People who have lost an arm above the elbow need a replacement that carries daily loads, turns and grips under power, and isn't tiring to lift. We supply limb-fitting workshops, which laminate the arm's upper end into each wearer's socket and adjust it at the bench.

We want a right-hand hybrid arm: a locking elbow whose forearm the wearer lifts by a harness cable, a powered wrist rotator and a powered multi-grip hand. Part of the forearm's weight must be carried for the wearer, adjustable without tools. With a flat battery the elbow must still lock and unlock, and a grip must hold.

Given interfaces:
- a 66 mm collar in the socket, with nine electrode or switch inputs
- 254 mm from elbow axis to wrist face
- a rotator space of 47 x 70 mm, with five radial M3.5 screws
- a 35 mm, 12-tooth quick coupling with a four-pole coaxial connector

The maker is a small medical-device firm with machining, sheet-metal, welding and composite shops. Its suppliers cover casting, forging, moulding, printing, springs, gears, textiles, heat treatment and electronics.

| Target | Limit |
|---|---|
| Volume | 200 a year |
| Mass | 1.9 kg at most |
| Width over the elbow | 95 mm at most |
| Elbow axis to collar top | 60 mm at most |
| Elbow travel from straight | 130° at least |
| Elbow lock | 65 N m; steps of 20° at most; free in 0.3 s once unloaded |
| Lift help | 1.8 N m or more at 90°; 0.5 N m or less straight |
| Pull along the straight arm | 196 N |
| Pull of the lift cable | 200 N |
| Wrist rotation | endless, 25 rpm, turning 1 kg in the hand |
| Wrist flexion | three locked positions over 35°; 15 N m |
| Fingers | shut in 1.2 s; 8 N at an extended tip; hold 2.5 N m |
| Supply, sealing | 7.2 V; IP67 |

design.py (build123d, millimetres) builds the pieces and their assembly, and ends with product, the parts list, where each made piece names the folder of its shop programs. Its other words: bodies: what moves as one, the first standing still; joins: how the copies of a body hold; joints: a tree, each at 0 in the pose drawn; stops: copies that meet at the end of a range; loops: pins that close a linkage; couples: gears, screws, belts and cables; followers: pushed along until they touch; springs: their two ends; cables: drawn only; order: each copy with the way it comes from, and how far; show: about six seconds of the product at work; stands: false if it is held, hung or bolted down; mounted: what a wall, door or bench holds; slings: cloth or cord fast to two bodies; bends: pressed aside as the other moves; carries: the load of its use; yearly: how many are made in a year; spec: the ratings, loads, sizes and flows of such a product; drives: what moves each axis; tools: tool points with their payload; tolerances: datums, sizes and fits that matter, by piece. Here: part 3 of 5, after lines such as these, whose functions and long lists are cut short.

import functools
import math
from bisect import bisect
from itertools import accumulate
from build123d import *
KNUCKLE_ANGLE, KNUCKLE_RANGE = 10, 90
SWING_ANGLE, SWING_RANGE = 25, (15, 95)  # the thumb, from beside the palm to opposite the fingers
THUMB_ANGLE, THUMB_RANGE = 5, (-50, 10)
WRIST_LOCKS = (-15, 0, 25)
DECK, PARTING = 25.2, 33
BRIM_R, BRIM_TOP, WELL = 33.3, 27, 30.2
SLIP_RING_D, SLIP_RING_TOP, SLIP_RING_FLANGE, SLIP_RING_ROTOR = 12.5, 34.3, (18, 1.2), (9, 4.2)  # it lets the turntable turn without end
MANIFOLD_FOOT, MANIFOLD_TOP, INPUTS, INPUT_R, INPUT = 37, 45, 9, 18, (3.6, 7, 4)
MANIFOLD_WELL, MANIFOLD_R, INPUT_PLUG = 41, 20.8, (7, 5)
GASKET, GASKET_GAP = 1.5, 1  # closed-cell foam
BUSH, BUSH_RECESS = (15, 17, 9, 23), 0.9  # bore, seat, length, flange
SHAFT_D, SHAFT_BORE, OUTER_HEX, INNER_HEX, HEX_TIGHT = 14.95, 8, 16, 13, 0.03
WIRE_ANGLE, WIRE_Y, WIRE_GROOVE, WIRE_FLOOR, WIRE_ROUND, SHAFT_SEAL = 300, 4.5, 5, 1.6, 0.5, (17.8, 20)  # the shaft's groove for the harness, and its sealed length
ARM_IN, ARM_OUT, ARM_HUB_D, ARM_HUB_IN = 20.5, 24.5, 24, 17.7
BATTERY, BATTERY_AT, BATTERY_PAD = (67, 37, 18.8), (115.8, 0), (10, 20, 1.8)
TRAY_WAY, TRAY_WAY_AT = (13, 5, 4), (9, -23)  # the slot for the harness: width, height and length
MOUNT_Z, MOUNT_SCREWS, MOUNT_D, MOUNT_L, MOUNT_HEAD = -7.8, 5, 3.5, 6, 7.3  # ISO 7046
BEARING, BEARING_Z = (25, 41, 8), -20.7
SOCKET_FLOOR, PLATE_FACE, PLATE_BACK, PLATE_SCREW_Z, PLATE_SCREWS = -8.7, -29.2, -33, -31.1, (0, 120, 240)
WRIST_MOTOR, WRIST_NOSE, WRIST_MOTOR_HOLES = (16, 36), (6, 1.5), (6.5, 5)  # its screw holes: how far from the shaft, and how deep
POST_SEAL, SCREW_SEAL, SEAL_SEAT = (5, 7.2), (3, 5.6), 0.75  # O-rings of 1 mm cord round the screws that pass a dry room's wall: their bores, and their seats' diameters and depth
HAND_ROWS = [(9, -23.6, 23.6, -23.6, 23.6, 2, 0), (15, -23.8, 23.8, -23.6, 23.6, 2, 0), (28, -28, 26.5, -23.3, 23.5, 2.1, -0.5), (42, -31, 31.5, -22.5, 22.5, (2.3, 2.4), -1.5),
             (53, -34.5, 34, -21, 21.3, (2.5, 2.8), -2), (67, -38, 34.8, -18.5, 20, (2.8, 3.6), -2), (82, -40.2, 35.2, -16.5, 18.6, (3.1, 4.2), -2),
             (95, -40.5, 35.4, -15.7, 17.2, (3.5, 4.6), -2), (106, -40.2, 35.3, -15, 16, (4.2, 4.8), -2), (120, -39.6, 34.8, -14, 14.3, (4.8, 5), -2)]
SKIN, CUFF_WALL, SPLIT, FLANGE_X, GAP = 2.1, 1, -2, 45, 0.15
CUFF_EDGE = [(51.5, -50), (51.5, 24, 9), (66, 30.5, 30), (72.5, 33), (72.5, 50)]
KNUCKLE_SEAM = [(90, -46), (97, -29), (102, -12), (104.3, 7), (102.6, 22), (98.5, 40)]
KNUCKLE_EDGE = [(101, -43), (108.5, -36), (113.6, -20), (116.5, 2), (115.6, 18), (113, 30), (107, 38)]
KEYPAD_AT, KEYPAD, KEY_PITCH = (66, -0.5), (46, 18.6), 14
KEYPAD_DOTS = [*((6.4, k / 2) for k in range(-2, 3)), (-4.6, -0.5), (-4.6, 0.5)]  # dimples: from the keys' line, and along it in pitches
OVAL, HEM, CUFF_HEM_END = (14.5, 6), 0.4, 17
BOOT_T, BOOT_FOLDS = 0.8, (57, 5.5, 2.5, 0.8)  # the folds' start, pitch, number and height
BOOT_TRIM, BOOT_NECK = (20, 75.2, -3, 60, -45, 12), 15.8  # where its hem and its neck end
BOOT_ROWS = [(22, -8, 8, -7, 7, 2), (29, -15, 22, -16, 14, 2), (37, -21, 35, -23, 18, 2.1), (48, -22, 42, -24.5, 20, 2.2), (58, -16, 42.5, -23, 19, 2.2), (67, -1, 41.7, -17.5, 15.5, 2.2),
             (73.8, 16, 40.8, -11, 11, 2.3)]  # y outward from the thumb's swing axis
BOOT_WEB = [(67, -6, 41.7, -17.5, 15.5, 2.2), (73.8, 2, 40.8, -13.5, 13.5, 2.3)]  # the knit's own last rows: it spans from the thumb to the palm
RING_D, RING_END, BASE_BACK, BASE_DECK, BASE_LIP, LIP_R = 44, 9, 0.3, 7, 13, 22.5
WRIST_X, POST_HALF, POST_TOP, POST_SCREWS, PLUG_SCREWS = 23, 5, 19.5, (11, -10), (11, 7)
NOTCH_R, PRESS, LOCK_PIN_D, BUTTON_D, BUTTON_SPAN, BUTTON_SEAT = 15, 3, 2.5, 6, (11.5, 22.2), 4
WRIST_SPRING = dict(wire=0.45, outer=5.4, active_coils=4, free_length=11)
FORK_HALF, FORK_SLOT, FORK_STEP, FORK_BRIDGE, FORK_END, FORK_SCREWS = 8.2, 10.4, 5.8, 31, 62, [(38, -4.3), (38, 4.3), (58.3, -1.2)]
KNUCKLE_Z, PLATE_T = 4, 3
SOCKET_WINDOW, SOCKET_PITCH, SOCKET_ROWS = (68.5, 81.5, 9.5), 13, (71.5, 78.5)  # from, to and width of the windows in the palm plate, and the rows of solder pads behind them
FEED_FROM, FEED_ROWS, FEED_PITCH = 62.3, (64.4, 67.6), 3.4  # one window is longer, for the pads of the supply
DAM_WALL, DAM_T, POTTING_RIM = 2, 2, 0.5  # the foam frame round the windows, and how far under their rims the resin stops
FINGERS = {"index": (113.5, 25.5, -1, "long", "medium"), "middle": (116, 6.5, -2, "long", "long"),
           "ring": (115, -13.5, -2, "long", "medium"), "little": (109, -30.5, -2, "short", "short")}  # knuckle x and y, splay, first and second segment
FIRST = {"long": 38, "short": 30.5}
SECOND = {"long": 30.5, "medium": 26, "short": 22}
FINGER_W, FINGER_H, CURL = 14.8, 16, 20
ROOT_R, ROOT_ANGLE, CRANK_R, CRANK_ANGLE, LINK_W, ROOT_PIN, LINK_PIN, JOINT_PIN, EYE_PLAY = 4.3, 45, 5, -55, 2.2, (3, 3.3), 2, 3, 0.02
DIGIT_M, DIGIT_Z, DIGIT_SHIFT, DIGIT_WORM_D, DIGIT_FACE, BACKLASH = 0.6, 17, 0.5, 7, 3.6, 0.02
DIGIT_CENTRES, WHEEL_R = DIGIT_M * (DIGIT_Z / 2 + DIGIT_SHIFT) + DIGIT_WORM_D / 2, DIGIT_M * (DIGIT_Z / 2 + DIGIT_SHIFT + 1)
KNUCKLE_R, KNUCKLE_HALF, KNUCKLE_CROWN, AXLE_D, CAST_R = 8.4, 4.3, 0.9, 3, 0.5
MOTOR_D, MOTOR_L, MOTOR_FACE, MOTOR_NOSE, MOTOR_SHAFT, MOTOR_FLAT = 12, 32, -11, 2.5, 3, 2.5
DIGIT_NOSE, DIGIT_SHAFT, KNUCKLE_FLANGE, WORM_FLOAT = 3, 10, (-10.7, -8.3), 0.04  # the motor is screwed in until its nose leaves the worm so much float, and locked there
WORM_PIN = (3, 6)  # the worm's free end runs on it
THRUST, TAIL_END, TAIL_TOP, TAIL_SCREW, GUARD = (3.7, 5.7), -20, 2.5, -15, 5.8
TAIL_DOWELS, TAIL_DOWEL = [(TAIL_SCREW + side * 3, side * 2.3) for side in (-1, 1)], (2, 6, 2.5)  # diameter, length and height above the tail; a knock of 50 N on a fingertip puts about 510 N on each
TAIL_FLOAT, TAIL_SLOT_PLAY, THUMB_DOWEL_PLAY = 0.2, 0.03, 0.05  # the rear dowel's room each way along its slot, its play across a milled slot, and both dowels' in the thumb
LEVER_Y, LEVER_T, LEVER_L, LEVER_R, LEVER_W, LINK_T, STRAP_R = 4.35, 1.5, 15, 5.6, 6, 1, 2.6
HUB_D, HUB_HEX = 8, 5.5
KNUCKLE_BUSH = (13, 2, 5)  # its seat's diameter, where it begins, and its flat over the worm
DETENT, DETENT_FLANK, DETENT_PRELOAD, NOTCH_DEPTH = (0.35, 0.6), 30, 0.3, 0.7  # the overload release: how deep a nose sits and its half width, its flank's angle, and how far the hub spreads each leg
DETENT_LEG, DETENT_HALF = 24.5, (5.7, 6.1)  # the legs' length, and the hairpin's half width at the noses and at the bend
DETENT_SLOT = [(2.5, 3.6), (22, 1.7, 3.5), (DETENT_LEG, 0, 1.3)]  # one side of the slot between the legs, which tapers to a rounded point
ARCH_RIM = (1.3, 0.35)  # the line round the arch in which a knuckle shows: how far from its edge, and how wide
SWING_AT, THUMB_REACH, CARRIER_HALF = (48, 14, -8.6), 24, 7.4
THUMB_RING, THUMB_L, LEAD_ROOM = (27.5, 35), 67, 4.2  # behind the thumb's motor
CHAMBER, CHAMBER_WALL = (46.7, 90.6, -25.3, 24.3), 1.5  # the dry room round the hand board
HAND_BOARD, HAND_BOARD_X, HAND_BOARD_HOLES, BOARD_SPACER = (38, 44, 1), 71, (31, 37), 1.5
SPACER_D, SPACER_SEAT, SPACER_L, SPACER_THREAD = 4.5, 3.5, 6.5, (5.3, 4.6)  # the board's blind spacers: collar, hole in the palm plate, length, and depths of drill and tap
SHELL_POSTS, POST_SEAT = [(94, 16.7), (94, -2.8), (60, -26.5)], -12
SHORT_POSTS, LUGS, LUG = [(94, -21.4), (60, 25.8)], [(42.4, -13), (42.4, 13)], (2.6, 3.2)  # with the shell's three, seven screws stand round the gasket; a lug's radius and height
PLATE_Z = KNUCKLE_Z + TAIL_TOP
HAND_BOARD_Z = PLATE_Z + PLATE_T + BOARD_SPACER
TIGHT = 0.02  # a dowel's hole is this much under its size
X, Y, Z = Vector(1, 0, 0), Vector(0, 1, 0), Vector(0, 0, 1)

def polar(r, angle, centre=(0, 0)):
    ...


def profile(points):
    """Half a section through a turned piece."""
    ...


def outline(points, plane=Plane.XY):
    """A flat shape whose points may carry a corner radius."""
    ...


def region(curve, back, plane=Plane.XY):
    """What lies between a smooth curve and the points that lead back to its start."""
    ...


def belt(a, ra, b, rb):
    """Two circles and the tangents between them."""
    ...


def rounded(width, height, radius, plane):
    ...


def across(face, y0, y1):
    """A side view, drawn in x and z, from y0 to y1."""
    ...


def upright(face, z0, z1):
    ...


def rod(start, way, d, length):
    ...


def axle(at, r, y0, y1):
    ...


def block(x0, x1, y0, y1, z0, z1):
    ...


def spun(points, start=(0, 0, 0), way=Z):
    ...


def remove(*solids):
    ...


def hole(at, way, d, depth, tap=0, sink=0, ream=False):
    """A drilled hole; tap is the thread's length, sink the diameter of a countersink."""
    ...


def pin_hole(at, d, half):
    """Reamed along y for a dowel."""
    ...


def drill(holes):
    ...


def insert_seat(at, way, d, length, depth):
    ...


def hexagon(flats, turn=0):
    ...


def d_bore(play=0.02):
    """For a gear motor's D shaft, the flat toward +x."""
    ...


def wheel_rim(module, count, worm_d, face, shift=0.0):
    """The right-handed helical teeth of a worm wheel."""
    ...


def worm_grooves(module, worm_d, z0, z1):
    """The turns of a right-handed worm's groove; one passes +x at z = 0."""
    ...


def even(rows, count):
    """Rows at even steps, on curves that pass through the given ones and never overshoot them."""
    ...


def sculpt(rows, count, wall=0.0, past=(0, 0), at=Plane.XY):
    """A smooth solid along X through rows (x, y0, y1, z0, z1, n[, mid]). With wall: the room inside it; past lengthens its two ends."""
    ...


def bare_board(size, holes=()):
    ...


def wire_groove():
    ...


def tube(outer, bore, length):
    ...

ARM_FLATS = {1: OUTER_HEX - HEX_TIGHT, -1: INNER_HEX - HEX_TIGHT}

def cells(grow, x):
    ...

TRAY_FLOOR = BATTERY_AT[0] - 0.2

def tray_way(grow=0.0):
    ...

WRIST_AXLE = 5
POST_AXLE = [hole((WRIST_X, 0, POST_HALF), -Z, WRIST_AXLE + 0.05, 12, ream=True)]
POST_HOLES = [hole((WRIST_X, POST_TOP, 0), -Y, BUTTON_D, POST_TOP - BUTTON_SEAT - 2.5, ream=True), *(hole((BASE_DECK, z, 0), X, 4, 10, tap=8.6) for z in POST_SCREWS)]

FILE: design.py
def post_outline():
    """The arch between its feet lets the leads out."""
    return outline([(BASE_DECK, -14), (16, -14, 3), (WRIST_X + 5.5, -3, 5), (WRIST_X + 5.5, POST_TOP, 1), (WRIST_X - 5.5, POST_TOP, 1), (14, 16, 4), (BASE_DECK, 16),
                    (BASE_DECK, 6), (15, 6, 3.5), (15, -5.5, 3.5), (BASE_DECK, -5.5)])


def notch(angle=0):
    """The lock pin's way as the button is pressed."""
    return belt(*(v for r in (NOTCH_R - PRESS, NOTCH_R) for v in (polar(r, 90 + angle, (WRIST_X, 0)), LOCK_PIN_D / 2 + 0.05)))


def make_wrist_post():
    with BuildPart() as post:
        extrude(post_outline(), POST_HALF, both=True)
        extrude(notch(), POST_HALF, both=True, mode=Mode.SUBTRACT)
        remove(rod((WRIST_X, BUTTON_SEAT, 0), Y, BUTTON_D - 0.2, POST_TOP))
        drill(POST_AXLE + POST_HOLES)
    return post.part


BUTTON = [(0, BUTTON_SPAN[0]), (BUTTON_D / 2 - 0.03, BUTTON_SPAN[0], 0.3), (BUTTON_D / 2 - 0.03, BUTTON_SPAN[1], 0.8), (0, BUTTON_SPAN[1])]
BUTTON_HOLES = [hole((0, -BUTTON_D / 2, NOTCH_R), Y, LOCK_PIN_D - TIGHT, 8, ream=True)]


def make_wrist_button():
    with BuildPart() as button:
        revolve(profile(BUTTON), Axis.Z)
        drill(BUTTON_HOLES)
    return button.part


def make_wrist_spring():
    return tube(WRIST_SPRING["outer"], WRIST_SPRING["outer"] - 2 * WRIST_SPRING["wire"], BUTTON_SPAN[0] - BUTTON_SEAT)


LEDGE = SWING_AT[2] - TAIL_TOP
FORK_AXLE = [hole((WRIST_X, 0, FORK_HALF), -Z, WRIST_AXLE - TIGHT, 19, ream=True)]
SWING = Plane(SWING_AT, x_dir=Y, z_dir=-Z).location


def tail_holes(place):
    """In the plate that carries a knuckle there: for its screw, and for the front dowel, which locates it."""
    way = tuple((place * Pos(0, 0, -1)).position - place.position)
    on_top = lambda x, y: (place * Pos(x, y, TAIL_TOP + PLATE_T)).position
    return [hole(on_top(TAIL_SCREW, 0), way, 3.2, PLATE_T + 1), hole(on_top(*TAIL_DOWELS[1]), way, TAIL_DOWEL[0] + 0.01, PLATE_T + 1.2, ream=True)]


def tail_slot(place, play=TAIL_SLOT_PLAY):
    """For the rear dowel, which only keeps the knuckle from turning: the slot points at the front one."""
    rear, front = TAIL_DOWELS
    heading = math.degrees(math.atan2(front[1] - rear[1], front[0] - rear[0]))
    r = (TAIL_DOWEL[0] + play) / 2
    return place * Pos(0, 0, TAIL_TOP) * belt(polar(-TAIL_FLOAT, heading, rear), r, polar(TAIL_FLOAT, heading, rear), r)


FORK_KNUCKLE = Plane.XZ.location.inverse() * SWING
FORK_HOLES = [hole((x, PLATE_Z, -y), -Y, 3, 9.5, tap=7.8) for x, y in FORK_SCREWS]
FORK_SEAL_AT = (FORK_SCREWS[2][0], PLATE_Z, -FORK_SCREWS[2][1])  # this screw's head lies in the dry room


FORK_GAP, FORK_STEP_X = FORK_BRIDGE + 0.5, SWING_AT[0] - 8

def fork_outline():
    bay, relief = MOTOR_D / 2 + 0.5, 2.1  # the swing motor lies in the bay
    with BuildSketch() as sketch:
        add(outline([(FORK_END, PLATE_Z), (FORK_END, LEDGE - PLATE_T, 3), (28, LEDGE - PLATE_T, 6), (17, -4, 5), (9, 20), (FORK_GAP, 20), (FORK_GAP, PLATE_Z, relief), (SWING_AT[0] - bay, PLATE_Z),
                     (SWING_AT[0] - bay, LEDGE, relief), (SWING_AT[0] + bay, LEDGE, relief), (SWING_AT[0] + bay, PLATE_Z)]))
        with BuildSketch(mode=Mode.INTERSECT):
            with Locations((WRIST_X, 0)):
                Circle(NOTCH_R + 3.7)
            with Locations((40, -2)):
                Rectangle(50, 26)
    return sketch.sketch.face()


def fork_gate():
    """The lock pin rests in one of three notches, and runs in the arc while the button is pressed."""
    with BuildSketch() as sketch:
        with Locations((WRIST_X, 0)):
            SlotArc(Edge.make_circle(NOTCH_R - PRESS, start_angle=90 + WRIST_LOCKS[0], end_angle=90 + WRIST_LOCKS[-1]), LOCK_PIN_D + 0.1)
        add([notch(angle) for angle in WRIST_LOCKS])
    return sketch.sketch.face()


def make_wrist_fork():
    with BuildPart() as fork:
        extrude(fork_outline(), FORK_HALF, both=True)
        extrude(fork_gate(), FORK_HALF, both=True, mode=Mode.SUBTRACT)
        remove(block(0, FORK_GAP, -20, 25, -FORK_SLOT / 2, FORK_SLOT / 2))
        remove(block(FORK_STEP_X, FORK_END, -20, 20, -FORK_HALF, -FORK_STEP))  # the thumb's carrier swings past here
        remove(rod(FORK_SEAL_AT, -Y, SCREW_SEAL[1], SEAL_SEAT))
        extrude(tail_slot(FORK_KNUCKLE), PLATE_T, dir=-Y, mode=Mode.SUBTRACT)
        drill(FORK_AXLE + FORK_HOLES + tail_holes(FORK_KNUCKLE))
    return fork.part

# ================================================================ digit drive: x along the finger, y the knuckle's axis, z its back
WORM_Z = -DIGIT_CENTRES
KNUCKLE_WALL = -DIGIT_FACE / 2 - 0.15
ROOT_AT = polar(ROOT_R, ROOT_ANGLE)
KNUCKLE_PINS = [hole((x, KNUCKLE_WALL, z), -Y, d - TIGHT, 4, ream=True) for (x, z), d in (((0, 0), AXLE_D), (ROOT_AT, ROOT_PIN[0]))]
KNUCKLE_HOLES = [hole((KNUCKLE_FLANGE[0], 0, WORM_Z), X, 6, 5, tap=4), hole((THRUST[1], 0, WORM_Z), -X, WORM_PIN[0] - TIGHT, 3.5, ream=True),
                 hole((TAIL_SCREW, 0, TAIL_TOP), -Z, 3, 7.2, tap=6.3), *(hole((*p, TAIL_TOP), -Z, TAIL_DOWEL[0] - TIGHT, 6.3, ream=True) for p in TAIL_DOWELS)]


def knuckle_solid():
    (back, flange), under = KNUCKLE_FLANGE, WORM_Z + MOTOR_D / 2 + 0.3
    with BuildPart() as knuckle:
        with BuildSketch():
            with BuildLine():
                ThreePointArc((KNUCKLE_R - KNUCKLE_CROWN, -KNUCKLE_HALF), (KNUCKLE_R, 0), (KNUCKLE_R - KNUCKLE_CROWN, KNUCKLE_HALF))
                Polyline((KNUCKLE_R - KNUCKLE_CROWN, KNUCKLE_HALF), (0, KNUCKLE_HALF), (0, -KNUCKLE_HALF), (KNUCKLE_R - KNUCKLE_CROWN, -KNUCKLE_HALF))
            make_face()
        revolve(axis=Axis.Y)
        add(across(outline([(0, TAIL_TOP), (TAIL_END, TAIL_TOP), (TAIL_END, under), (back, under), (back, WORM_Z - GUARD, 1), (THRUST[1], WORM_Z - GUARD, 2), (THRUST[1], 0)]), -KNUCKLE_HALF, KNUCKLE_HALF))
        low, high = WORM_Z - DIGIT_TIP - 0.3, WORM_Z + DIGIT_TIP + 0.3
        remove(across(outline([(flange, low, CAST_R), (THRUST[0], low, CAST_R), (THRUST[0], high), (flange, high, CAST_R)]), -5, 5))  # window for the worm
    return knuckle.part


def wheel_pocket():
    pocket = axle((0, 0), WHEEL_R + 0.3, KNUCKLE_WALL, KNUCKLE_HALF + 1)
    return pocket.fillet(CAST_R, [pocket.edges().sort_by(Axis.Y)[0]])


def make_knuckle():
    """The wheel runs on the axle in one side and in a bush in the other. The mesh is packed with a waterproof grease."""
    with BuildPart() as knuckle:
        add(knuckle_solid())
        remove(wheel_pocket(), axle((0, 0), KNUCKLE_BUSH[0] / 2, KNUCKLE_BUSH[1], KNUCKLE_HALF))
        drill(KNUCKLE_PINS + KNUCKLE_HOLES)
    return knuckle.part


BUSH_RING = [(HUB_D / 2 + 0.015, KNUCKLE_BUSH[1]), (KNUCKLE_BUSH[0] / 2 + 0.015, KNUCKLE_BUSH[1], 0.2), (KNUCKLE_BUSH[0] / 2 + 0.015, KNUCKLE_HALF), (HUB_D / 2 + 0.015, KNUCKLE_HALF)]


def make_knuckle_bush():
    with BuildPart() as bush:
        revolve(profile(BUSH_RING), Axis.Z)
        remove(block(-7, 7, KNUCKLE_BUSH[2], 7, 0, KNUCKLE_HALF))
    return bush.part


DIGIT_THREAD, DIGIT_TIP = (-3.8, THRUST[0] - WORM_FLOAT / 2), DIGIT_WORM_D / 2 + DIGIT_M
WORM_BACK, WORM_JOURNAL = MOTOR_FACE + DIGIT_NOSE + WORM_FLOAT / 2, (WORM_PIN[0] + 0.05, THRUST[1] - WORM_PIN[1] - 0.3)  # the journal's bore and floor
DIGIT_WORM = [(0, WORM_BACK), (2.6, WORM_BACK), (2.6, DIGIT_THREAD[0]), (DIGIT_TIP, DIGIT_THREAD[0] + 1.5), (DIGIT_TIP, DIGIT_THREAD[1] - 1.5),
              (2.6, DIGIT_THREAD[1]), (0, DIGIT_THREAD[1])]


def make_digit_worm():
    with BuildPart() as worm:
        revolve(profile(DIGIT_WORM), Axis.Z)
        remove(*worm_grooves(DIGIT_M, DIGIT_WORM_D, *DIGIT_THREAD))
        extrude(Pos(0, 0, MOTOR_FACE) * d_bore(), 20, dir=Z, mode=Mode.SUBTRACT)
        remove(rod((0, 0, WORM_JOURNAL[1]), Z, WORM_JOURNAL[0], WORM_PIN[1]))
    return worm.part


DIGIT_WHEEL = [(HUB_HEX / 2 - 0.15, -DIGIT_FACE / 2), (WHEEL_R, -DIGIT_FACE / 2), (WHEEL_R, DIGIT_FACE / 2), (HUB_HEX / 2 - 0.15, DIGIT_FACE / 2)]
HUB_TOP = LEVER_Y + LEVER_T
WHEEL_HUB = [(AXLE_D / 2 + 0.015, -DIGIT_FACE / 2), (0.6 * HUB_HEX, -DIGIT_FACE / 2), (0.6 * HUB_HEX, DIGIT_FACE / 2), (HUB_D / 2, DIGIT_FACE / 2), (HUB_D / 2, HUB_TOP), (AXLE_D / 2 + 0.015, HUB_TOP)]


def wheel_bore():
    return outline(hexagon(HUB_HEX - HEX_TIGHT))


def make_digit_wheel():
    """Hard-drawn bronze under a hardened worm. The shift thickens its teeth, whose roots bear 100 MPa at a full grip and 290 as the finger lets go."""
    # The hob cuts no throat, so each wheel is run in on its own worm, under load, until its flanks are hollow
    with BuildPart() as wheel:
        add(wheel_rim(DIGIT_M, DIGIT_Z, DIGIT_WORM_D, DIGIT_FACE, DIGIT_SHIFT))
        extrude(wheel_bore(), DIGIT_FACE, both=True, mode=Mode.SUBTRACT)
    return wheel.part


def wedges(depth, closed=0.0, radius=0.0):
    """The hub's two notches, or the noses that lie in them; closed moves them toward the axis."""
    at_depth = lambda d: (DETENT[1] + (DETENT[0] - d) * math.tan(math.radians(DETENT_FLANK)), HUB_D / 2 - d - closed)
    (x0, y0), (x1, y1), round_by = at_depth(depth), at_depth(-1.5), [radius] if radius else []
    return [Rot(0, 0, turn) * outline([(-x0, y0, *round_by), (x0, y0, *round_by), (x1, y1), (-x1, y1)]) for turn in (0, 180)]


def hub_notches():
    return wedges(NOTCH_DEPTH, radius=0.55)


def make_wheel_hub():
    with BuildPart() as hub:
        revolve(profile(WHEEL_HUB), Axis.Z)
        with BuildSketch():
            Circle(HUB_D / 2)
            add(outline(hexagon(HUB_HEX)), mode=Mode.SUBTRACT)
        extrude(amount=DIGIT_FACE / 2, both=True, mode=Mode.SUBTRACT)
        remove(*(upright(notch, LEVER_Y, HUB_TOP) for notch in hub_notches()))
    return hub.part


def lever_jaws(play, noses):
    with BuildSketch() as sketch:
        Circle(HUB_D / 2 + play)
        add(noses, mode=Mode.SUBTRACT)
    return sketch.sketch.face()


def thumb_jaws():
    return lever_jaws(-0.015, hub_notches())


def finger_jaws():
    return lever_jaws(0.1, wedges(DETENT[0], DETENT_PRELOAD))


def thumb_lever_outline():
    with BuildSketch() as sketch:
        Circle(LEVER_R)
        with Locations((LEVER_L / 2, 0)):
            RectangleRounded(LEVER_L, LEVER_W, 1)
    return sketch.sketch.face()


def make_thumb_lever():
    """Pressed on the hub, whose notches its two keys fill."""
    with BuildPart() as lever:
        extrude(thumb_lever_outline(), LEVER_T)
        extrude(thumb_jaws(), LEVER_T, dir=Z, mode=Mode.SUBTRACT)
    return lever.part


def eye(at, d, thickness=LINK_T):
    return hole((*at, thickness), -Z, d + EYE_PLAY, thickness + 1.5, ream=True)


def hairpin_edge(size, play=0.0, lift=0.0):
    """One side of a finger's lever, from the noses to the eye."""
    tip, bend = DETENT_HALF
    return [(-1.8, tip + lift + play), (14, bend + lift / 4 + play), (DETENT_LEG + 1 + play, bend + play), (DETENT_LEG + 5 + play, STRAP_R + play), (FIRST[size] + STRAP_R + play, STRAP_R + play)]


def finger_lever_outline(size):
    half, mouth = [(*p, r) for p, r in zip(hairpin_edge(size), (0.8, 20, 2, 1, 2))], HUB_D / 2 - DETENT[0] - DETENT_PRELOAD - 0.2
    slot = [(-3, mouth), (1.2, mouth), *DETENT_SLOT]
    with BuildSketch() as sketch:
        add(outline([*((x, -y, r) for x, y, r in half), *half[::-1]]))
        add(outline([*((x, -y, *r) for x, y, *r in slot[:-1]), *slot[::-1]]), mode=Mode.SUBTRACT)
    return sketch.sketch.face()


def lever_eye(size):
    return eye((FIRST[size], 0), JOINT_PIN, LEVER_T)


def make_finger_lever(size):
    """A hardened hairpin spring that drives the middle joint's pin, drawn free. Its legs press on the hub, so the motor's torque doesn't stir the noses; they hold 2.5 N m and ride out at 2.9,
    so that a knock spares the teeth and a shut hand can be prised open. Electroless nickel with PTFE in it keeps the friction near 0.1, wet or dry. Bent back, the finger clicks in again."""
    with BuildPart() as lever:
        extrude(finger_lever_outline(size), LEVER_T, dir=Z)
        extrude(finger_jaws(), LEVER_T, dir=Z, mode=Mode.SUBTRACT)
        drill([lever_eye(size)])
    return lever.part


# ================================================================ fingers
SLOT = KNUCKLE_HALF + 0.2
CRANK_AT = polar(CRANK_R, CRANK_ANGLE + CURL)  # on the second segment
JOINT_R, HOOD_R = 6, 7.3


def link_length(size):
    return math.dist(ROOT_AT, polar(CRANK_R, CRANK_ANGLE, (FIRST[size], 0)))


def linkage(size, angle):
    """The link's two pins as seen from the first segment, and how far the second is bent, at that knuckle angle."""
    root, joint = polar(ROOT_R, ROOT_ANGLE + angle), (FIRST[size], 0)
    span = math.dist(root, joint)
    crank = math.degrees(math.atan2(root[1], root[0] - joint[0]) + math.acos((span ** 2 + CRANK_R ** 2 - link_length(size) ** 2) / (2 * span * CRANK_R))) - 360
    return root, polar(CRANK_R, crank, joint), CURL + CRANK_ANGLE - crank


def link_outline(size):
    end, knee = (link_length(size), 0), (3.6, 1.4)  # the knee clears the knuckle's axle
    with BuildSketch() as sketch:
        add([belt((0, 0), 2.4, knee, LINK_W / 2), belt(knee, LINK_W / 2, end, LINK_W / 2)])
        with Locations(end):
            Circle(1.7)
    return sketch.sketch


def link_eyes(size):
    return [eye((0, 0), ROOT_PIN[0]), eye((link_length(size), 0), LINK_PIN)]


def make_link(size):
    with BuildPart() as link:
        extrude(link_outline(size), LINK_T, dir=Z)
        drill(link_eyes(size))
    return link.part


def strap_outline(size):
    return belt((0, 0), STRAP_R, (FIRST[size], 0), STRAP_R)


def strap_eyes(size):
    return [eye((0, 0), AXLE_D), eye((FIRST[size], 0), JOINT_PIN)]


def make_strap(size):
    """Lies beside the link and takes its reaction from the joint's pin to the axle, so that the nylon segment bears none of it."""
    with BuildPart() as strap:
        extrude(strap_outline(size), LINK_T, dir=Z)
        drill(strap_eyes(size))
    return strap.part


def first_sections(length, grow=0.0):
    rows = [(-8, FINGER_W, FINGER_H, 3.6), (10, FINGER_W, FINGER_H + 0.4, 3.6), (length - 12, FINGER_W, FINGER_H + 0.2, 3.6), (length - 3, FINGER_W, FINGER_H, 3.6), (length + 7, 14.6, 15.6, 3.6)]
    return [rounded(w + 2 * grow, h + 2 * grow, r + grow, Plane.YZ.offset(x)) for x, w, h, r in rows]


def finger_root(grow=0.0):
    half = FINGER_W / 2 + 0.05 + grow
    return spun([(0, -half), (5 + grow, -half), (7.9 + grow, -SLOT), (7.9 + grow, SLOT), (5 + grow, half), (0, half)], way=Y)


def make_first_segment(size):
    length, bed, lever_bed, sleeve = FIRST[size], LEVER_Y + LINK_T + 0.15, HUB_TOP + 0.15, (11.5, FIRST[size] - 7.5)
    core = Solid.make_loft([f.outer_wire() for f in first_sections(length, -0.3)])
    with BuildPart() as segment:
        loft(first_sections(length))
        add(finger_root().fuse(across(belt((length - 14, 0), 8.6, (length, 0), HOOD_R), -9, 9), block(0, length - 14, -9, 9, -9, 9)), mode=Mode.INTERSECT)
        remove(*(block(x - 0.25, x + 0.25, -9, 9, -9, 9) - core for x in sleeve))  # edges of the grip sleeve
        remove(*(block(*span, -0.2, 0.2, 0, 9) - core for span in ((5, sleeve[0]), (sleeve[1], length))))  # the seam that shows beyond them
        arch = lambda grow: upright(belt((-10, 0), SLOT + 0.2 + grow, (KNUCKLE_R + 0.7 - SLOT, 0), SLOT + 0.2 + grow), 5.5, 10)
        remove(arch(0), axle((0, 0), KNUCKLE_R + 0.4, -SLOT, SLOT))  # the knuckle shows in this arch
        remove((arch(sum(ARCH_RIM)) & block(6, 15, -9, 9, 0, 10)) - arch(ARCH_RIM[0]) - core)
        remove(block(-10, 3.5, -bed, lever_bed, -10, 10), block(-10, 15.6, -SLOT, SLOT, -10, 6.2))
        remove(across(outline([(-10, 6), (6, 6), (10, 5.5), (length + 10, 5.5), (length + 10, -10), (length - 7, -10), (length - 7, -6.3), (-10, -6.3)]), -bed, 0.3 - SLOT))  # link
        remove(across(belt((-10, 0), STRAP_R + 0.05, (length, 0), STRAP_R + 0.05), -bed - LINK_T, 0.1 - bed))  # strap
        half = hairpin_edge(size, 0.15, DETENT_PRELOAD + DETENT[0])
        remove(across(outline([*((x, -z) for x, z in half), *half[::-1]]), SLOT - 0.3, lever_bed))  # lever
        mouth = outline([(length, 0), polar(12, 58, (length, 0)), (length + 12, -10), (length - 9.5, -10), (length - JOINT_R, 0)])  # a hood covers the middle joint
        remove(axle((length, 0), JOINT_R + 0.25, -SLOT, SLOT), across(mouth, -SLOT, SLOT), block(17, length, -SLOT, SLOT, -5.5, 5.5))
        pin = linkage(size, KNUCKLE_ANGLE)[1]
        remove(axle((0, 0), AXLE_D / 2 + 0.1, -9, 9), axle((length, 0), JOINT_PIN / 2 + 0.1, -9, 9), axle(pin, LINK_PIN / 2 + 0.15, -9, 0))
    return segment.part


TIP_START = 5
SECOND_HOLES = [pin_hole((0, 0), JOINT_PIN, KNUCKLE_HALF), pin_hole(CRANK_AT, LINK_PIN, KNUCKLE_HALF)]


def second_outline(size):
    """The rubber tip is pulled over its bulb, and can be changed."""
    half = [(0, 4.8), (10, 2.3, 5), (SECOND[size] - 8.5, 3, 6), (SECOND[size] - 4.5, 1.9, 1.8)]
    with BuildSketch() as sketch:
        Circle(JOINT_R)
        add(outline([(0, -5.5), (5.4, -4.9, 2), *((x, -z, *r) for x, z, *r in half[1:]), *half[::-1]]))  # fuller underneath, round the crank pin
        fillet(vertices().filter_by(lambda v: abs(math.hypot(v.X, v.Y) - JOINT_R) < 0.01 and abs(v.Y) > 1), 2.1)
    return sketch.sketch.face()


def make_second_segment(size):
    with BuildPart() as segment:
        add(across(second_outline(size), -KNUCKLE_HALF, KNUCKLE_HALF))
        drill(SECOND_HOLES)
    return segment.part


def tip_body(size):
    length = SECOND[size]
    return sculpt([(TIP_START, -6.6, 6.6, -6.6, 6.6, 2.8), (length / 2 + 2, -6.4, 6.4, -6.4, 6.2, 2.7), (length - 5, -6, 6, -5.6, 5, 2.6), (length - 2, -5.1, 5.1, -4.6, 3.7, 2.5),
                   (length, -3, 3, -2.4, 1.4, 2.3)], 16)


def make_finger_tip(size):
    cheeks = across(belt((0, 0), HOOD_R + 0.4, (0, -9), HOOD_R + 1.3), -9, 9)  # of the first segment, as it bends
    with BuildPart() as tip:
        add(tip_body(size))
        remove(across(second_outline(size), -KNUCKLE_HALF, KNUCKLE_HALF))
        remove(cheeks.cut(*(block(-10, 10, -KNUCKLE_HALF, KNUCKLE_HALF, side * 2, side * 20) for side in (-1, 1))))
    return tip.part


# ================================================================ thumb
CARRIER_FORKS = [Location(), Pos(THUMB_REACH, 0, 0) * Rot(90, 0, 0) * Rot(0, 180, 0)]
CARRIER_WEB = THUMB_REACH - KNUCKLE_R - 0.4
CARRIER_AXLES = [hole((place * Pos(0, -CARRIER_HALF, 0)).position, (place * Pos(Y)).position - place.position, AXLE_D + 0.03, 2 * CARRIER_HALF + 1.5, ream=True) for place in CARRIER_FORKS]


def carrier_slot(end=THUMB_REACH + CARRIER_HALF + 6):
    return outline([(CARRIER_WEB, -SLOT, 2.1), (end, -SLOT), (end, HUB_TOP + 0.15), (CARRIER_WEB, HUB_TOP + 0.15, 2.1)])


def carrier_outline():
    """As seen along either axle: round at that end, and forked at the other."""
    with BuildSketch() as sketch:
        Circle(CARRIER_HALF)
        Rectangle(THUMB_REACH + CARRIER_HALF, 2 * CARRIER_HALF, align=(Align.MIN, Align.CENTER))
        add(carrier_slot(), mode=Mode.SUBTRACT)
    return sketch.sketch.face()


def lever_seat(place):
    """Broached through the web, for the tab of that fork's lever."""
    return place * Plane.YZ.location * Pos(LEVER_Y + LEVER_T / 2, 0) * Face.make_rect(LEVER_T + 0.06, LEVER_W + 0.02)


def make_thumb_carrier():
    """Two forks at right angles: one on the swing drive, one on the thumb's own. A knock of 2.7 N m bears 25 MPa on a lever's seat and 55 on an axle's."""
    near, far = (place * across(carrier_outline(), -CARRIER_HALF, CARRIER_HALF) for place in CARRIER_FORKS)
    with BuildPart() as carrier:
        add(near)
        add(far, mode=Mode.INTERSECT)
        for place in CARRIER_FORKS:
            extrude(lever_seat(place), THUMB_REACH, both=True, mode=Mode.SUBTRACT)
        drill(CARRIER_AXLES)
    return carrier.part


def thumb_core(grow=0.0):
    rows = [(-THUMB_RING[1] + grow, 7.2, 7.2), (MOTOR_FACE - MOTOR_L - 2, 7.1, 7), (-52, 4.8, 4), (5 - THUMB_L - grow, 3, 1.8)]
    return Solid.make_loft([Plane((x, 0, WORM_Z), x_dir=Y, z_dir=X) * Wire([Edge.make_ellipse(a + grow + 0.01, b + grow)]) for x, a, b in rows], ruled=True)


def make_thumb():
    ring = lambda x, r, top: rounded(2 * r, top - WORM_Z + r, r - 0.3, Plane((x, 0, (top + WORM_Z - r) / 2), x_dir=Y, z_dir=X))
    with BuildPart() as thumb:
        loft([ring(-THUMB_RING[1], 8.3, WORM_Z + 8.3), ring(-THUMB_RING[0], 8.8, WORM_Z + 8.8)])
        loft([ring(-THUMB_RING[0], 8, WORM_Z + 8), ring(-24.5, 8, WORM_Z + 8), ring(-21.5, 7.8, TAIL_TOP + 1), ring(-20, 7.8, TAIL_TOP + PLATE_T), ring(-10, 7.8, TAIL_TOP + PLATE_T)], ruled=True)
        add(block(-21, -10, -5.8, 5.8, -4, TAIL_TOP + PLATE_T))
        add(thumb_core())
        rear, r = MOTOR_L - MOTOR_FACE, MOTOR_D / 2 + 0.15  # whatever angle the motor ends at, its leads come round in the room behind it
        remove(spun([(0, 0), (r, 0), (r, rear + LEAD_ROOM / 2), (r - 1.6, rear + LEAD_ROOM), (0, rear + LEAD_ROOM)], (0, 0, WORM_Z), -X), block(TAIL_END - 0.2, 0, -KNUCKLE_HALF - 0.1, KNUCKLE_HALF + 0.1, WORM_Z, TAIL_TOP))
        remove(block(MOTOR_FACE - 0.2, 0, -KNUCKLE_HALF - 0.1, KNUCKLE_HALF + 0.1, WORM_Z - GUARD - 0.2, WORM_Z))
        # Sintered holes come out 0.1 to 0.2 small, so the nylon grips the dowels as they are driven in.
        remove(rod((TAIL_SCREW, 0, TAIL_TOP), Z, 3.3, PLATE_T), rod((*TAIL_DOWELS[1], TAIL_TOP), Z, TAIL_DOWEL[0] + THUMB_DOWEL_PLAY, PLATE_T))
        extrude(tail_slot(Location(), THUMB_DOWEL_PLAY), PLATE_T, dir=Z, mode=Mode.SUBTRACT)
        # The leads run forward in a groove, and come out under the boot.
        remove(block(-22, -THUMB_RING[1], -1.3, 1.3, WORM_Z, WORM_Z + 7.15), block(-THUMB_RING[1], -rear - LEAD_ROOM, -1.3, 1.3, WORM_Z, WORM_Z + 9), block(-25, -21.1, -1.5, 1.5, WORM_Z, 9))
    return thumb.part


def thumb_tip_body():
    rows = [(THUMB_RING[1], 8.2, 8.2, 8.2), (44, 8.2, 8.1, 8.1), (54, 6.8, 6, 5.6), (THUMB_L - 4, 5.2, 4.2, 3.6), (THUMB_L - 1.5, 4.2, 3.2, 2.8), (THUMB_L, 2.4, 1.6, 1.4)]
    return sculpt([(x, -w, w, WORM_Z - out, WORM_Z + pad, 2.1) for x, w, out, pad in rows], 18, at=Plane((0, 0, 0), x_dir=-X, z_dir=Z))


def thumb_tip_room():
    return [thumb_core(0.03), *(axle((-x, WORM_Z + z), 0.6, -6, 6) for x, z in ((50, 7), (53, 6.1), (56, 5.2), (59, 4.6), (62, 4.1)))]  # the core, and grooves across the pad


def make_thumb_tip():
    with BuildPart() as tip:
        add(thumb_tip_body())
        remove(*thumb_tip_room())
    return tip.part


# ================================================================ palm
KNUCKLES = {name: Pos(x, y, KNUCKLE_Z) * Rot(0, 0, splay) for name, (x, y, splay, *_) in FINGERS.items()}
CARRIER = SWING * Rot(0, -SWING_ANGLE, 0)
THUMB = CARRIER * Pos(THUMB_REACH, 0, 0) * Rot(0, 0, THUMB_ANGLE) * Plane((0, 0, 0), x_dir=-Y, z_dir=-X).location
HAND_BOARD_SCREWS = [(HAND_BOARD_X + sx * HAND_BOARD_HOLES[0] / 2, sy * HAND_BOARD_HOLES[1] / 2) for sx in (-1, 1) for sy in (-1, 1)]
FACEPLATE_POSTS = SHELL_POSTS + SHORT_POSTS
PLATE_KNUCKLES = [Pos(0, 0, -PLATE_Z) * place for place in KNUCKLES.values()]
PALM_PLATE_HOLES = [*(hole((*p, PLATE_T), -Z, 3.3, 4.5, sink=6.7) for p in FORK_SCREWS), *(h for place in PLATE_KNUCKLES for h in tail_holes(place)),
                    *(hole((*p, PLATE_T), -Z, SPACER_SEAT, 5, ream=True) for p in HAND_BOARD_SCREWS), *(hole((*p, PLATE_T), -Z, 2, 5, tap=4) for p in LUGS),
                    *(hole((*p, PLATE_T), -Z, 2.2, 4) for p in FACEPLATE_POSTS)]


def chamber(grow=0.0):
    x0, x1, y0, y1 = CHAMBER
    return outline([(x0 - grow, y0 - grow, 9 + grow), (x1 + grow, y0 - grow, 3 + grow), (x1 + grow, y1 + grow, 3 + grow), (x0 - grow, y1 + grow, 9 + grow)])


def palm_gasket_outline():
    with BuildSketch() as sketch:
        add(chamber(CHAMBER_WALL + 0.5))
        add(chamber(-0.3), mode=Mode.SUBTRACT)
        with Locations(*FACEPLATE_POSTS):
            Circle(3.1)
            Circle(1.6, mode=Mode.SUBTRACT)
    return sketch.sketch


def make_palm_gasket():
    with BuildPart() as gasket:
        extrude(palm_gasket_outline(), GASKET, dir=Z)
    return gasket.part


def windows():
    start, end, width = SOCKET_WINDOW
    return [rounded(end - x, width, 1.5, Plane(((x + end) / 2, k * SOCKET_PITCH, 0))) for k, x in ((-1, FEED_FROM), (0, start), (1, start))]


def well(grow=0.0):
    """Round all three windows."""
    _, end, width = SOCKET_WINDOW
    return rounded(end - FEED_FROM + 0.6 + 2 * grow, 2 * SOCKET_PITCH + width + 0.6 + 2 * grow, 1.5 + grow, Plane(((FEED_FROM + end) / 2, 0, 0)))


def dam_outline():
    return well(DAM_WALL) - well()


def make_potting_dam():
    """Squeezed between plate and board, it makes a cup of the windows, with the board as its floor."""
    with BuildPart() as dam:
        extrude(dam_outline(), DAM_T, dir=Z)
    return dam.part

def palm_plate_outline():
    front = [(x - 9.8, y + side * KNUCKLE_HALF, 1) for x, y, *_ in reversed(FINGERS.values()) for side in (-1, 1)]
    with BuildSketch() as sketch:
        add(outline([(33.7, 8.5, 1), (33.7, -8.5, 1), (39.6, -15.8, 2), (44.2, -16.8, 1), (44.2, -27.5, 10), (84, -33.6, 8), *front, (84, 29.3, 8), (44.2, 28.4, 11), (44.2, 16.8, 1), (39.6, 15.8, 2)]))
        add(windows(), mode=Mode.SUBTRACT)
    return sketch.sketch


def make_palm_plate():
    with BuildPart() as plate:
        extrude(palm_plate_outline(), PLATE_T)
        for place in PLATE_KNUCKLES:
            extrude(tail_slot(place), PLATE_T, dir=Z, mode=Mode.SUBTRACT)
        drill(PALM_PLATE_HOLES)
    return plate.part


SPACER_R, SPACER_FOOT = SPACER_SEAT / 2 - 0.03, BOARD_SPACER - SPACER_L
SPACER = [(0, SPACER_FOOT), (SPACER_R, SPACER_FOOT, 0.3), (SPACER_R, 0), (SPACER_D / 2, 0), (SPACER_D / 2, BOARD_SPACER, 0.2), (0, BOARD_SPACER)]
SPACER_HOLES = [hole((0, 0, BOARD_SPACER), -Z, 2, *SPACER_THREAD)]


def make_spacer():
    """Bonded into the palm plate. Its thread is blind, so the board's screws leave the floor of the dry room shut."""
    with BuildPart() as spacer:
        revolve(profile(SPACER), Axis.Z)
        drill(SPACER_HOLES)
    return spacer.part


def make_hand_board():
    return bare_board(HAND_BOARD, HAND_BOARD_HOLES)


@functools.cache
def hand_body(wall=0.0):
    return sculpt(HAND_ROWS, 18, wall, (abs(wall), abs(wall)))


@functools.cache
def boot_body(wall=0.0, folded=False):
    plane = Plane((0, *SWING_AT[1:]), x_dir=X, z_dir=Rot(-SWING_ANGLE, 0, 0).z_axis.direction)
    rows = [(x, y0, y1, -z1, -z0, n) for x, y0, y1, z0, z1, n in (BOOT_ROWS[:-2] + BOOT_WEB if folded else BOOT_ROWS)]
    if folded:
        start, pitch, count, height = BOOT_FOLDS
        fold = lambda x: height * math.sin(2 * math.pi * (x - start) / pitch) if start < x < start + count * pitch else 0
        rows = [(x, y0 - fold(x), y1 + fold(x) / 3, z0 - fold(x), z1 + fold(x), n) for x, y0, y1, z0, z1, n in even(rows, 60)]
        return sculpt(rows, 60, wall, (-wall, BOOT_T), plane) & block(0, BOOT_ROWS[-1][0] - wall, -60, 70, -60, 60)
    return sculpt(rows, 24, wall, (-wall, -wall), plane)


def cuff_zone(grow=0.0):
    return upright(outline([(p[0] + grow, p[1] - grow, *p[2:]) for p in CUFF_EDGE] + [(0, 50), (0, -50)]), -40, 40)


def behind(curve, shift=0.0):
    return upright(region([(x + shift, y) for x, y in curve], [(60, 50), (0, 50), (0, -50), (60, -50)]), -40, 40)


def finger_slots():
    """Each finger's fork, swept through its range."""
    half = FINGER_W / 2 + 0.3
    slot = finger_root(0.9).fuse(block(-8.7, 15, -half, half, -25, 0), block(0, 15, -half, half, 0, 5.4)) & block(-20, 20, -half, half, -30, 30)
    return [place * slot for place in KNUCKLES.values()]


def keypad_zone(grow=0.0):
    half = (KEYPAD[0] - KEYPAD[1]) / 2
    return upright(belt((KEYPAD_AT[0], KEYPAD_AT[1] - half), KEYPAD[1] / 2 + grow, (KEYPAD_AT[0], KEYPAD_AT[1] + half), KEYPAD[1] / 2 + grow), 5, 30)


@functools.cache
def palm_skin():
    """Faceplate and palm shell as one, stepped down where the cuff laps them."""
    with BuildPart() as skin:
        add(hand_body() & block(FLANGE_X, 130, -50, 50, -40, 40))
        remove(cuff_zone(GAP) - hand_body(CUFF_WALL + 0.1))
        add(behind(KNUCKLE_EDGE), mode=Mode.INTERSECT)
        remove(hand_body(SKIN) & behind(KNUCKLE_EDGE, -2.5))
    return skin.part


RIB_FOOT = PLATE_Z + PLATE_T + GASKET_GAP


def lug(x, y):
    """It seats on the palm plate, and steps over the gasket to the rib."""
    seat, r = PLATE_Z + PLATE_T, LUG[0]
    body = upright(belt((x, y), r, (CHAMBER[0], y), r), seat, seat + LUG[1]) - upright(chamber(), seat, 25)
    return body - upright(chamber(CHAMBER_WALL + 0.8), seat, RIB_FOOT) - rod((x, y, seat), Z, 2.3, LUG[1])


def make_faceplate():
    """Its rib stands on the gasket and shuts the board in."""
    with BuildPart() as plate:
        add(palm_skin() & block(0, 130, -50, 50, SPLIT + 0.1, 40))
        add(behind(KNUCKLE_SEAM, -GAP), mode=Mode.INTERSECT)
        remove(keypad_zone(), boot_body(2.2))
        rib = upright(chamber(CHAMBER_WALL), RIB_FOOT, 25) - upright(chamber(), RIB_FOOT, 25)
        add(rib.fuse(*(rod((x, y, RIB_FOOT), Z, 6, 12) for x, y in FACEPLATE_POSTS)) & hand_body(1.5))
        add([lug(*p) for p in LUGS])
        remove(*(insert_seat((x, y, RIB_FOOT - GASKET_GAP), Z, 2, 4, 4.3) for x, y in FACEPLATE_POSTS))  # the inserts stand proud, and set the gasket's squeeze
    return plate.part


def make_palm_shell():
    with BuildPart() as shell:
        add(palm_skin() & block(0, 130, -50, 50, -40, SPLIT - 0.1))
        for x, y in SHELL_POSTS:
            add(spun([(0, PLATE_Z), (2.4, PLATE_Z), (2.4, POST_SEAT + 2), (3.4, POST_SEAT + 1), (3.4, -25), (0, -25)], (x, y, 0)) & hand_body(1.5))
            remove(rod((x, y, POST_SEAT), Z, 2.4, 20), rod((x, y, POST_SEAT), -Z, 4.4, 15))
        remove(boot_body(2.2), *finger_slots())
        remove(*(place * rod((0, 0, WORM_Z), -X, MOTOR_D + 0.6, MOTOR_L - MOTOR_FACE + 1) for place in KNUCKLES.values()))
    return shell.part


def make_knuckle_brace():
    with BuildPart() as brace:
        add(hand_body() & block(85, 130, -50, 50, SPLIT - 0.1, 40))
        add(behind(KNUCKLE_EDGE), mode=Mode.INTERSECT)
        remove(behind(KNUCKLE_SEAM, -0.05), hand_body(SKIN) & behind(KNUCKLE_EDGE, -2.5), *finger_slots())
        for name, side in (("index", 1), ("little", -1)):  # open beside the outer fingers, where the wall would thin to nothing
            remove(KNUCKLES[name] * across(belt((0, 0), 8.5, (0, -9), 8.5), *sorted((0, side * 14))))
    return brace.part


KEYS = [(KEYPAD_AT[0], KEYPAD_AT[1] + k * KEY_PITCH) for k in (-1, 0, 1)]


def keypad_body():
    with BuildPart() as pad:
        add([hand_body(0.3) & keypad_zone(0.2), hand_body(SKIN) & keypad_zone(1.2)])  # a flange lies behind the faceplate
        for (x, y), top in zip(KEYS, (19.1, 19.8, 18.8)):  # three dished keys
            remove(Pos(x, y, top + 19.3) * Solid.make_sphere(20))
        remove(*(rod((KEYPAD_AT[0] + x, KEYPAD_AT[1] + k * KEY_PITCH, 10), Z, 1.3, 15) - hand_body(0.7) for x, k in KEYPAD_DOTS))
    return pad.part


def key_pegs():
    """They reach the switches."""
    foot = HAND_BOARD_Z + HAND_BOARD[2] + 2.3
    return [spun([(0, foot), (1.5, foot), (2, 22), (0, 22)], (x, y, 0)) for x, y in KEYS]


def make_keypad():
    with BuildPart() as pad:
        add(keypad_body())
        remove((hand_body(SKIN + 0.9) & keypad_zone(3)).cut(*key_pegs()))
    return pad.part


def cuff_oval():
    """A raised ring marks the wrist's button."""
    with BuildSketch(Plane.XY.offset(20)) as ring:
        with Locations((WRIST_X, 0)):
            SlotOverall(*OVAL, rotation=90)
            SlotOverall(OVAL[0] - 2.4, OVAL[1] - 2.4, rotation=90, mode=Mode.SUBTRACT)
    return Solid.extrude(ring.sketch.face(), Z * 6) & rod((0, 0, 0), X, 48.8, 40)


def cuff_hem():
    return hand_body(-HEM) & block(RING_END, CUFF_HEM_END, -30, 30, -30, 30)


def make_cuff():
    with BuildPart() as cuff:
        add(hand_body() & cuff_zone())
        remove(boot_body(1.7))
        add([cuff_oval(), cuff_hem()])
        remove(hand_body(CUFF_WALL))
        add(spun([(LIP_R, RING_END), (LIP_R + 0.7, RING_END), (LIP_R + 0.7, BASE_LIP + 1), (LIP_R, BASE_LIP + 1)], way=X))  # it grips the lip of the wrist base
    return cuff.part


def boot_form(grow=0.0):
    """What the knit is set on: the ball of the thumb, its neck, and the side of the hand."""
    return [boot_body(BOOT_T - grow, True), THUMB * rod((-22, 0, WORM_Z), -X, BOOT_NECK + 2 * grow, 10), hand_body(-0.02 - 1.2 * grow)]


def make_thumb_boot():
    """Four-way stretch knit, heat-set with its folds. It pulls 0.08 N/mm at 60 % stretch, so it asks at most 0.12 N m of either drive.
    Only the wrist's half of its hem is bonded, to the cuff; the other half lies free, and lifts off the palm as the thumb swings and opens."""
    with BuildPart() as boot:
        add([solid & block(*BOOT_TRIM) for solid in boot_form(BOOT_T)])
        remove(*boot_form())
    return boot.part


# ================================================================ bought parts
HEADS = {("ISO4762", 2): (3.8, 2), ("ISO4762", 2.5): (4.5, 2.5), ("ISO4762", 4): (7, 4), ("ISO7380", 3): (5.7, 1.65),
         ("ISO7045", 2): (4, 1.6), ("ISO7045", 3): (5.6, 2.4), ("TAPPING", 2.2): (4.2, 1.8), ("TAPPING", 2.9): (5.5, 2.4)}


def make_screw(standard, d, length):
    sunk = standard in ("ISO10642", "ISO7046")
    head, top = (2.24 * d if standard == "ISO10642" else MOUNT_HEAD, 0) if sunk else HEADS[standard, d]
    tip = (0.1 * d, -length), (d / 2, 0.8 * d - length)
    shank = [(0, -length), *(tip if standard == "TAPPING" else [(d / 2, -length, 0.1 * d)])]
    if sunk:
        crown = [(d / 2, (d - head) / 2), (head / 2, 0)]
    elif standard == "ISO4762":
        crown = [(d / 2, 0), (head / 2, 0), (head / 2, top, 0.1 * top)]
    else:
        rim = top * (0.15 if standard == "ISO7380" else 0.45)
        crown = [(d / 2, 0), (head / 2, 0), (head / 2, rim), (0.42 * head, rim + 0.55 * (top - rim)), (0.25 * head, top)]
    with BuildPart() as screw:
        revolve(profile([*shank, *crown, (0, top)]), Axis.Z)
        with BuildSketch(Plane.XY.offset(top)):
            if standard in ("ISO7045", "ISO7046", "TAPPING"):
                Rectangle(d, 0.2 * d)
                Rectangle(0.2 * d, d)
            else:
                RegularPolygon(0.33 * d, 6, major_radius=False)
        extrude(amount=-0.3 * d, mode=Mode.SUBTRACT)
    return screw.part


def make_cover_screw():
    with BuildPart() as screw:
        revolve(profile([(0, -6), (1.5, -6, 0.3), (1.5, 0), (5, 0), (5, 1.2, 0.3), (0, 1.2)]), Axis.Z)
        with Locations((-2.8, 0, 1.2), (2.8, 0, 1.2)):
            Hole(0.8, 0.9)
    return screw.part


def make_washer_screw():
    with BuildPart() as screw:
        revolve(profile([(0, -6.5), (1.1, -6.5, 0.3), (1.1, 0), (3, 0), (3, 0.5), (2, 0.5), (2, 1.8, 0.5), (0, 1.8)]), Axis.Z)
        remove(block(-1.1, 1.1, -0.25, 0.25, 0.7, 1.8), block(-0.25, 0.25, -1.1, 1.1, 0.7, 1.8))
    return screw.part


PLATE_SCREW_SEAL = (2.2, 0.5, -0.7)  # bore, cord, and place under the head's face


def make_sealing_screw():
    bore, cord, z = PLATE_SCREW_SEAL
    with BuildPart() as screw:
        add(make_screw("ISO10642", 2, 5))
        with Locations((0, 0, z)):
            Torus((bore + cord) / 2, 0.56 * cord, mode=Mode.SUBTRACT)
    return screw.part


def make_dowel(d, length):
    with BuildPart() as pin:
        revolve(profile([(0, 0), (d / 2, 0, d / 10), (d / 2, length, d / 10), (0, length)]), Axis.Z)
    return pin.part


def make_spring_pin(d, length, wall):
    bore, tip = d / 2 - wall, (d - wall) / 2
    with BuildPart() as pin:
        revolve(profile([(bore, 0), (tip, 0), (d / 2, 0.45), (d / 2, length - 0.45), (tip, length), (bore, length)]), Axis.Z)
        remove(block(-0.12, 0.12, -d, 0, 0, length))
    return pin.part


def make_battery_pad():
    with BuildPart() as pad:
        Box(*BATTERY_PAD, align=(Align.CENTER, Align.CENTER, Align.MAX))
    return pad.part


def make_insert(d, length):
    with BuildPart() as insert:
        revolve(profile([(d / 2, 0), (d / 2, -length), (d / 2 + 0.5, -length), (d / 2 + 0.5, 0)]), Axis.Z)
    return insert.part


def make_o_ring(bore, cord):
    with BuildPart() as ring:
        Torus((bore + cord) / 2, cord / 2)
    return ring.part


def make_bush():
    bore, seat, length, flange = BUSH
    with BuildPart() as bush:
        revolve(profile([(bore / 2, 1 - length), (seat / 2, 1 - length, 0.3), (seat / 2, 0), (flange / 2, 0), (flange / 2, 1), (bore / 2, 1, 0.5)]), Axis.Z)
    return bush.part


BALL_D, BALLS, BALL_CIRCLE = 4, 15, sum(BEARING[:2]) / 2


def make_bearing_ring(side):
    """The outer ring for side 1, the inner for -1."""
    near, far = BALL_CIRCLE / 2 + side * 0.3 * BALL_D, BEARING[side > 0] / 2
    with BuildPart() as ring:
        revolve(profile([(near, 0, 0.3), (far, 0, 0.3), (far, BEARING[2], 0.3), (near, BEARING[2], 0.3)]), Axis.Z)
        with Locations((0, 0, BEARING[2] / 2)):
            Torus(BALL_CIRCLE / 2, 0.52 * BALL_D, mode=Mode.SUBTRACT)
    return ring.part


def make_bearing_balls():
    with BuildPart() as balls:
        with BuildSketch(Plane.XZ), Locations((BALL_CIRCLE / 2, BEARING[2] / 2 + 0.2 * BALL_D)):
            Rectangle(0.35 * BALL_D, 0.8 * BALL_D)
        revolve(axis=Axis.Z)
        with Locations((0, 0, BEARING[2] / 2)), PolarLocations(BALL_CIRCLE / 2, BALLS):
            Sphere(BALL_D / 2)
    return balls.part


CIRCLIP_T, CIRCLIP_GROOVE = 1.2, 23.9


def make_circlip():
    inner = CIRCLIP_GROOVE / 2
    with BuildPart() as ring:
        with BuildSketch():
            with Locations((0, 0.6)):
                Circle(inner + 2.4)
            with Locations((0, -inner)):
                Rectangle(12.2, 10)
            Circle(inner + 4.4, mode=Mode.INTERSECT)
            Circle(inner, mode=Mode.SUBTRACT)
            with Locations((0, -inner)):
                Rectangle(4.2, 12, mode=Mode.SUBTRACT)
            with Locations((-4.1, -13.7), (4.1, -13.7)):
                Circle(1, mode=Mode.SUBTRACT)
        extrude(amount=CIRCLIP_T)
    return ring.part


def make_motor(d, length, nose):
    """The case of a gear motor; its face lies on z = 0."""
    with BuildPart() as motor:
        revolve(profile([(0, -length), (d / 2, -length, 0.3), (d / 2, 0, 0.3), (3, 0), (3, nose, 0.2), (MOTOR_SHAFT / 2 + 0.02, nose), (MOTOR_SHAFT / 2 + 0.02, -3), (0, -3)]), Axis.Z)
        if d == WRIST_MOTOR[0]:
            with GridLocations(1, 2 * WRIST_MOTOR_HOLES[0], 1, 2):
                Hole(1, WRIST_MOTOR_HOLES[1])
    return motor.part


def make_motor_shaft(length, flat_from=MOTOR_NOSE):
    with BuildPart() as shaft:
        revolve(profile([(0, -2.98), (MOTOR_SHAFT / 2, -2.98), (MOTOR_SHAFT / 2, length, 0.2), (0, length)]), Axis.Z)
        remove(block(MOTOR_FLAT - MOTOR_SHAFT / 2, 2, -2, 2, flat_from, length))
    return shaft.part


def make_battery():
    with BuildPart() as pack:
        extrude(Pos(0, 0, -BATTERY_AT[1]) * cells(0, 0), BATTERY[0], dir=X)
    return pack.part


def make_input_socket():
    with BuildPart() as socket:
        with BuildSketch():
            SlotOverall(INPUT[1], INPUT[0], rotation=90)
        extrude(amount=INPUT[2])
        with Locations((0, 0, INPUT[2])), GridLocations(1, 1.8, 1, 3):
            Hole(0.45, 3)
    return socket.part


def make_charge_port():
    with BuildPart() as port:
        revolve(profile([(0, -4), (3.5, -4, 0.3), (3.5, 0), (4.5, 0), (4.5, 1.5, 0.3), (2.5, 1.5), (2.5, 0.9), (0.8, 0.9), (0.8, 1.3), (0, 1.3)]), Axis.Z)
    return port.part


def make_input_plug():
    r = INPUT_PLUG[0] / 2
    with BuildPart() as plug:
        revolve(profile([(0, -INPUT_PLUG[1]), (r, -INPUT_PLUG[1], 0.4), (r, 0), (0, 0)]), Axis.Z)
        remove(block(r - 0.7, r, -r, r, -INPUT_PLUG[1], -INPUT_PLUG[1] / 2))  # its key
    return plug.part


def make_slip_ring_stator():
    r, (flange, t) = SLIP_RING_D / 2, SLIP_RING_FLANGE
    with BuildPart() as stator:
        revolve(profile([(0, DECK), (r, DECK, 0.3), (r, WELL), (flange / 2, WELL), (flange / 2, WELL + t), (r, WELL + t), (r, SLIP_RING_TOP), (2.53, SLIP_RING_TOP), (2.53, DECK + 1), (0, DECK + 1)]), Axis.Z)
    return stator.part


def make_slip_ring_rotor():
    (d, height), r, seat = SLIP_RING_ROTOR, INPUT_PLUG[0] / 2 + 0.02, MANIFOLD_WELL - INPUT_PLUG[1]
    with BuildPart() as rotor:
        revolve(profile([(0, DECK + 1.03), (2.5, DECK + 1.03), (2.5, SLIP_RING_TOP + 0.03), (d / 2, SLIP_RING_TOP + 0.03), (d / 2, SLIP_RING_TOP + height, 0.3), (0, SLIP_RING_TOP + height)]), Axis.Z)
        remove(rod((0, 0, seat), Z, 2 * r, height) - block(r - 0.7, r, -r, r, seat, seat + height))
    return rotor.part


LEAD_DS = (1.3, 1.3, 1.3, 1.6, 1.3)  # inputs, button board, lock motor, charge port, lock sensor
GROOVE_LEADS = [(2.4, 1.5), (3.9, 0.85), (2.4, 0), (3.9, -0.85), (2.4, -1.5)]  # where they lie in the shaft's groove
TRAY_LEADS = [(TRAY_WAY_AT[0] + 2 * k, TRAY_WAY_AT[1]) for k in (-2, -1, 0, 2, 1)]
FEED_DS = (1.3, 0.8, 0.8, 1.3)  # to the hand: plus and minus of 0.35 mm2, and two signals
FEED_LEADS = [(FEED_ROWS[row], side * FEED_PITCH / 2 - SOCKET_PITCH) for row, side in ((0, -1), (1, -1), (1, 1), (0, 1))]
HAND_PLUGS = {name: (SOCKET_ROWS[row], k * SOCKET_PITCH) for name, row, k in zip((*FINGERS, "swing", "thumb"), (1, 0, 0, 1, 1, 0), (1, 0, -1, -1, 0, 1))}
DIGIT_LEAD_D, THUMB_LEAD_D = 0.6, 0.9


def make_shaft_potting():
    with BuildPart() as potting:
        add(wire_groove() & block(0, ARM_FLATS[-1] / 2, -WIRE_GROOVE, WIRE_GROOVE, -SHAFT_SEAL[1], -SHAFT_SEAL[0]))
        remove(*(rod((*p, 0), -Z, d, ARM_OUT) for p, d in zip(GROOVE_LEADS, LEAD_DS)))
    return potting.part


def make_tray_potting():
    with BuildPart() as potting:
        extrude(Plane((TRAY_FLOOR, *TRAY_WAY_AT), x_dir=Y, z_dir=-X) * tray_way(), TRAY_WAY[2])
        remove(*(rod((TRAY_FLOOR, *p), -X, d, TRAY_WAY[2]) for p, d in zip(TRAY_LEADS, LEAD_DS)))
    return potting.part


def make_socket_potting():
    """Poured with the hand on its back, over the soldered ends of all its leads."""
    leads = [*zip(FEED_LEADS, FEED_DS), *((p, 2.2 * THUMB_LEAD_D if name == "thumb" else DIGIT_LEAD_D) for name, p in HAND_PLUGS.items())]
    with BuildPart() as potting:
        add([upright(well(), PLATE_Z + PLATE_T, HAND_BOARD_Z), *(upright(window, PLATE_Z + POTTING_RIM, PLATE_Z + PLATE_T) for window in windows())])
        remove(*(rod((*p, PLATE_Z), Z, d, HAND_BOARD_Z - PLATE_Z) for p, d in leads))
    return potting.part


def make_lock_sensor():
    with BuildPart() as sensor:
        Box(3, 4, 1.6, align=(Align.CENTER, Align.CENTER, Align.MIN))
    return sensor.part


COUPLING_FLOOR, COUPLING_CATCH = SOCKET_FLOOR + 2.2, -2
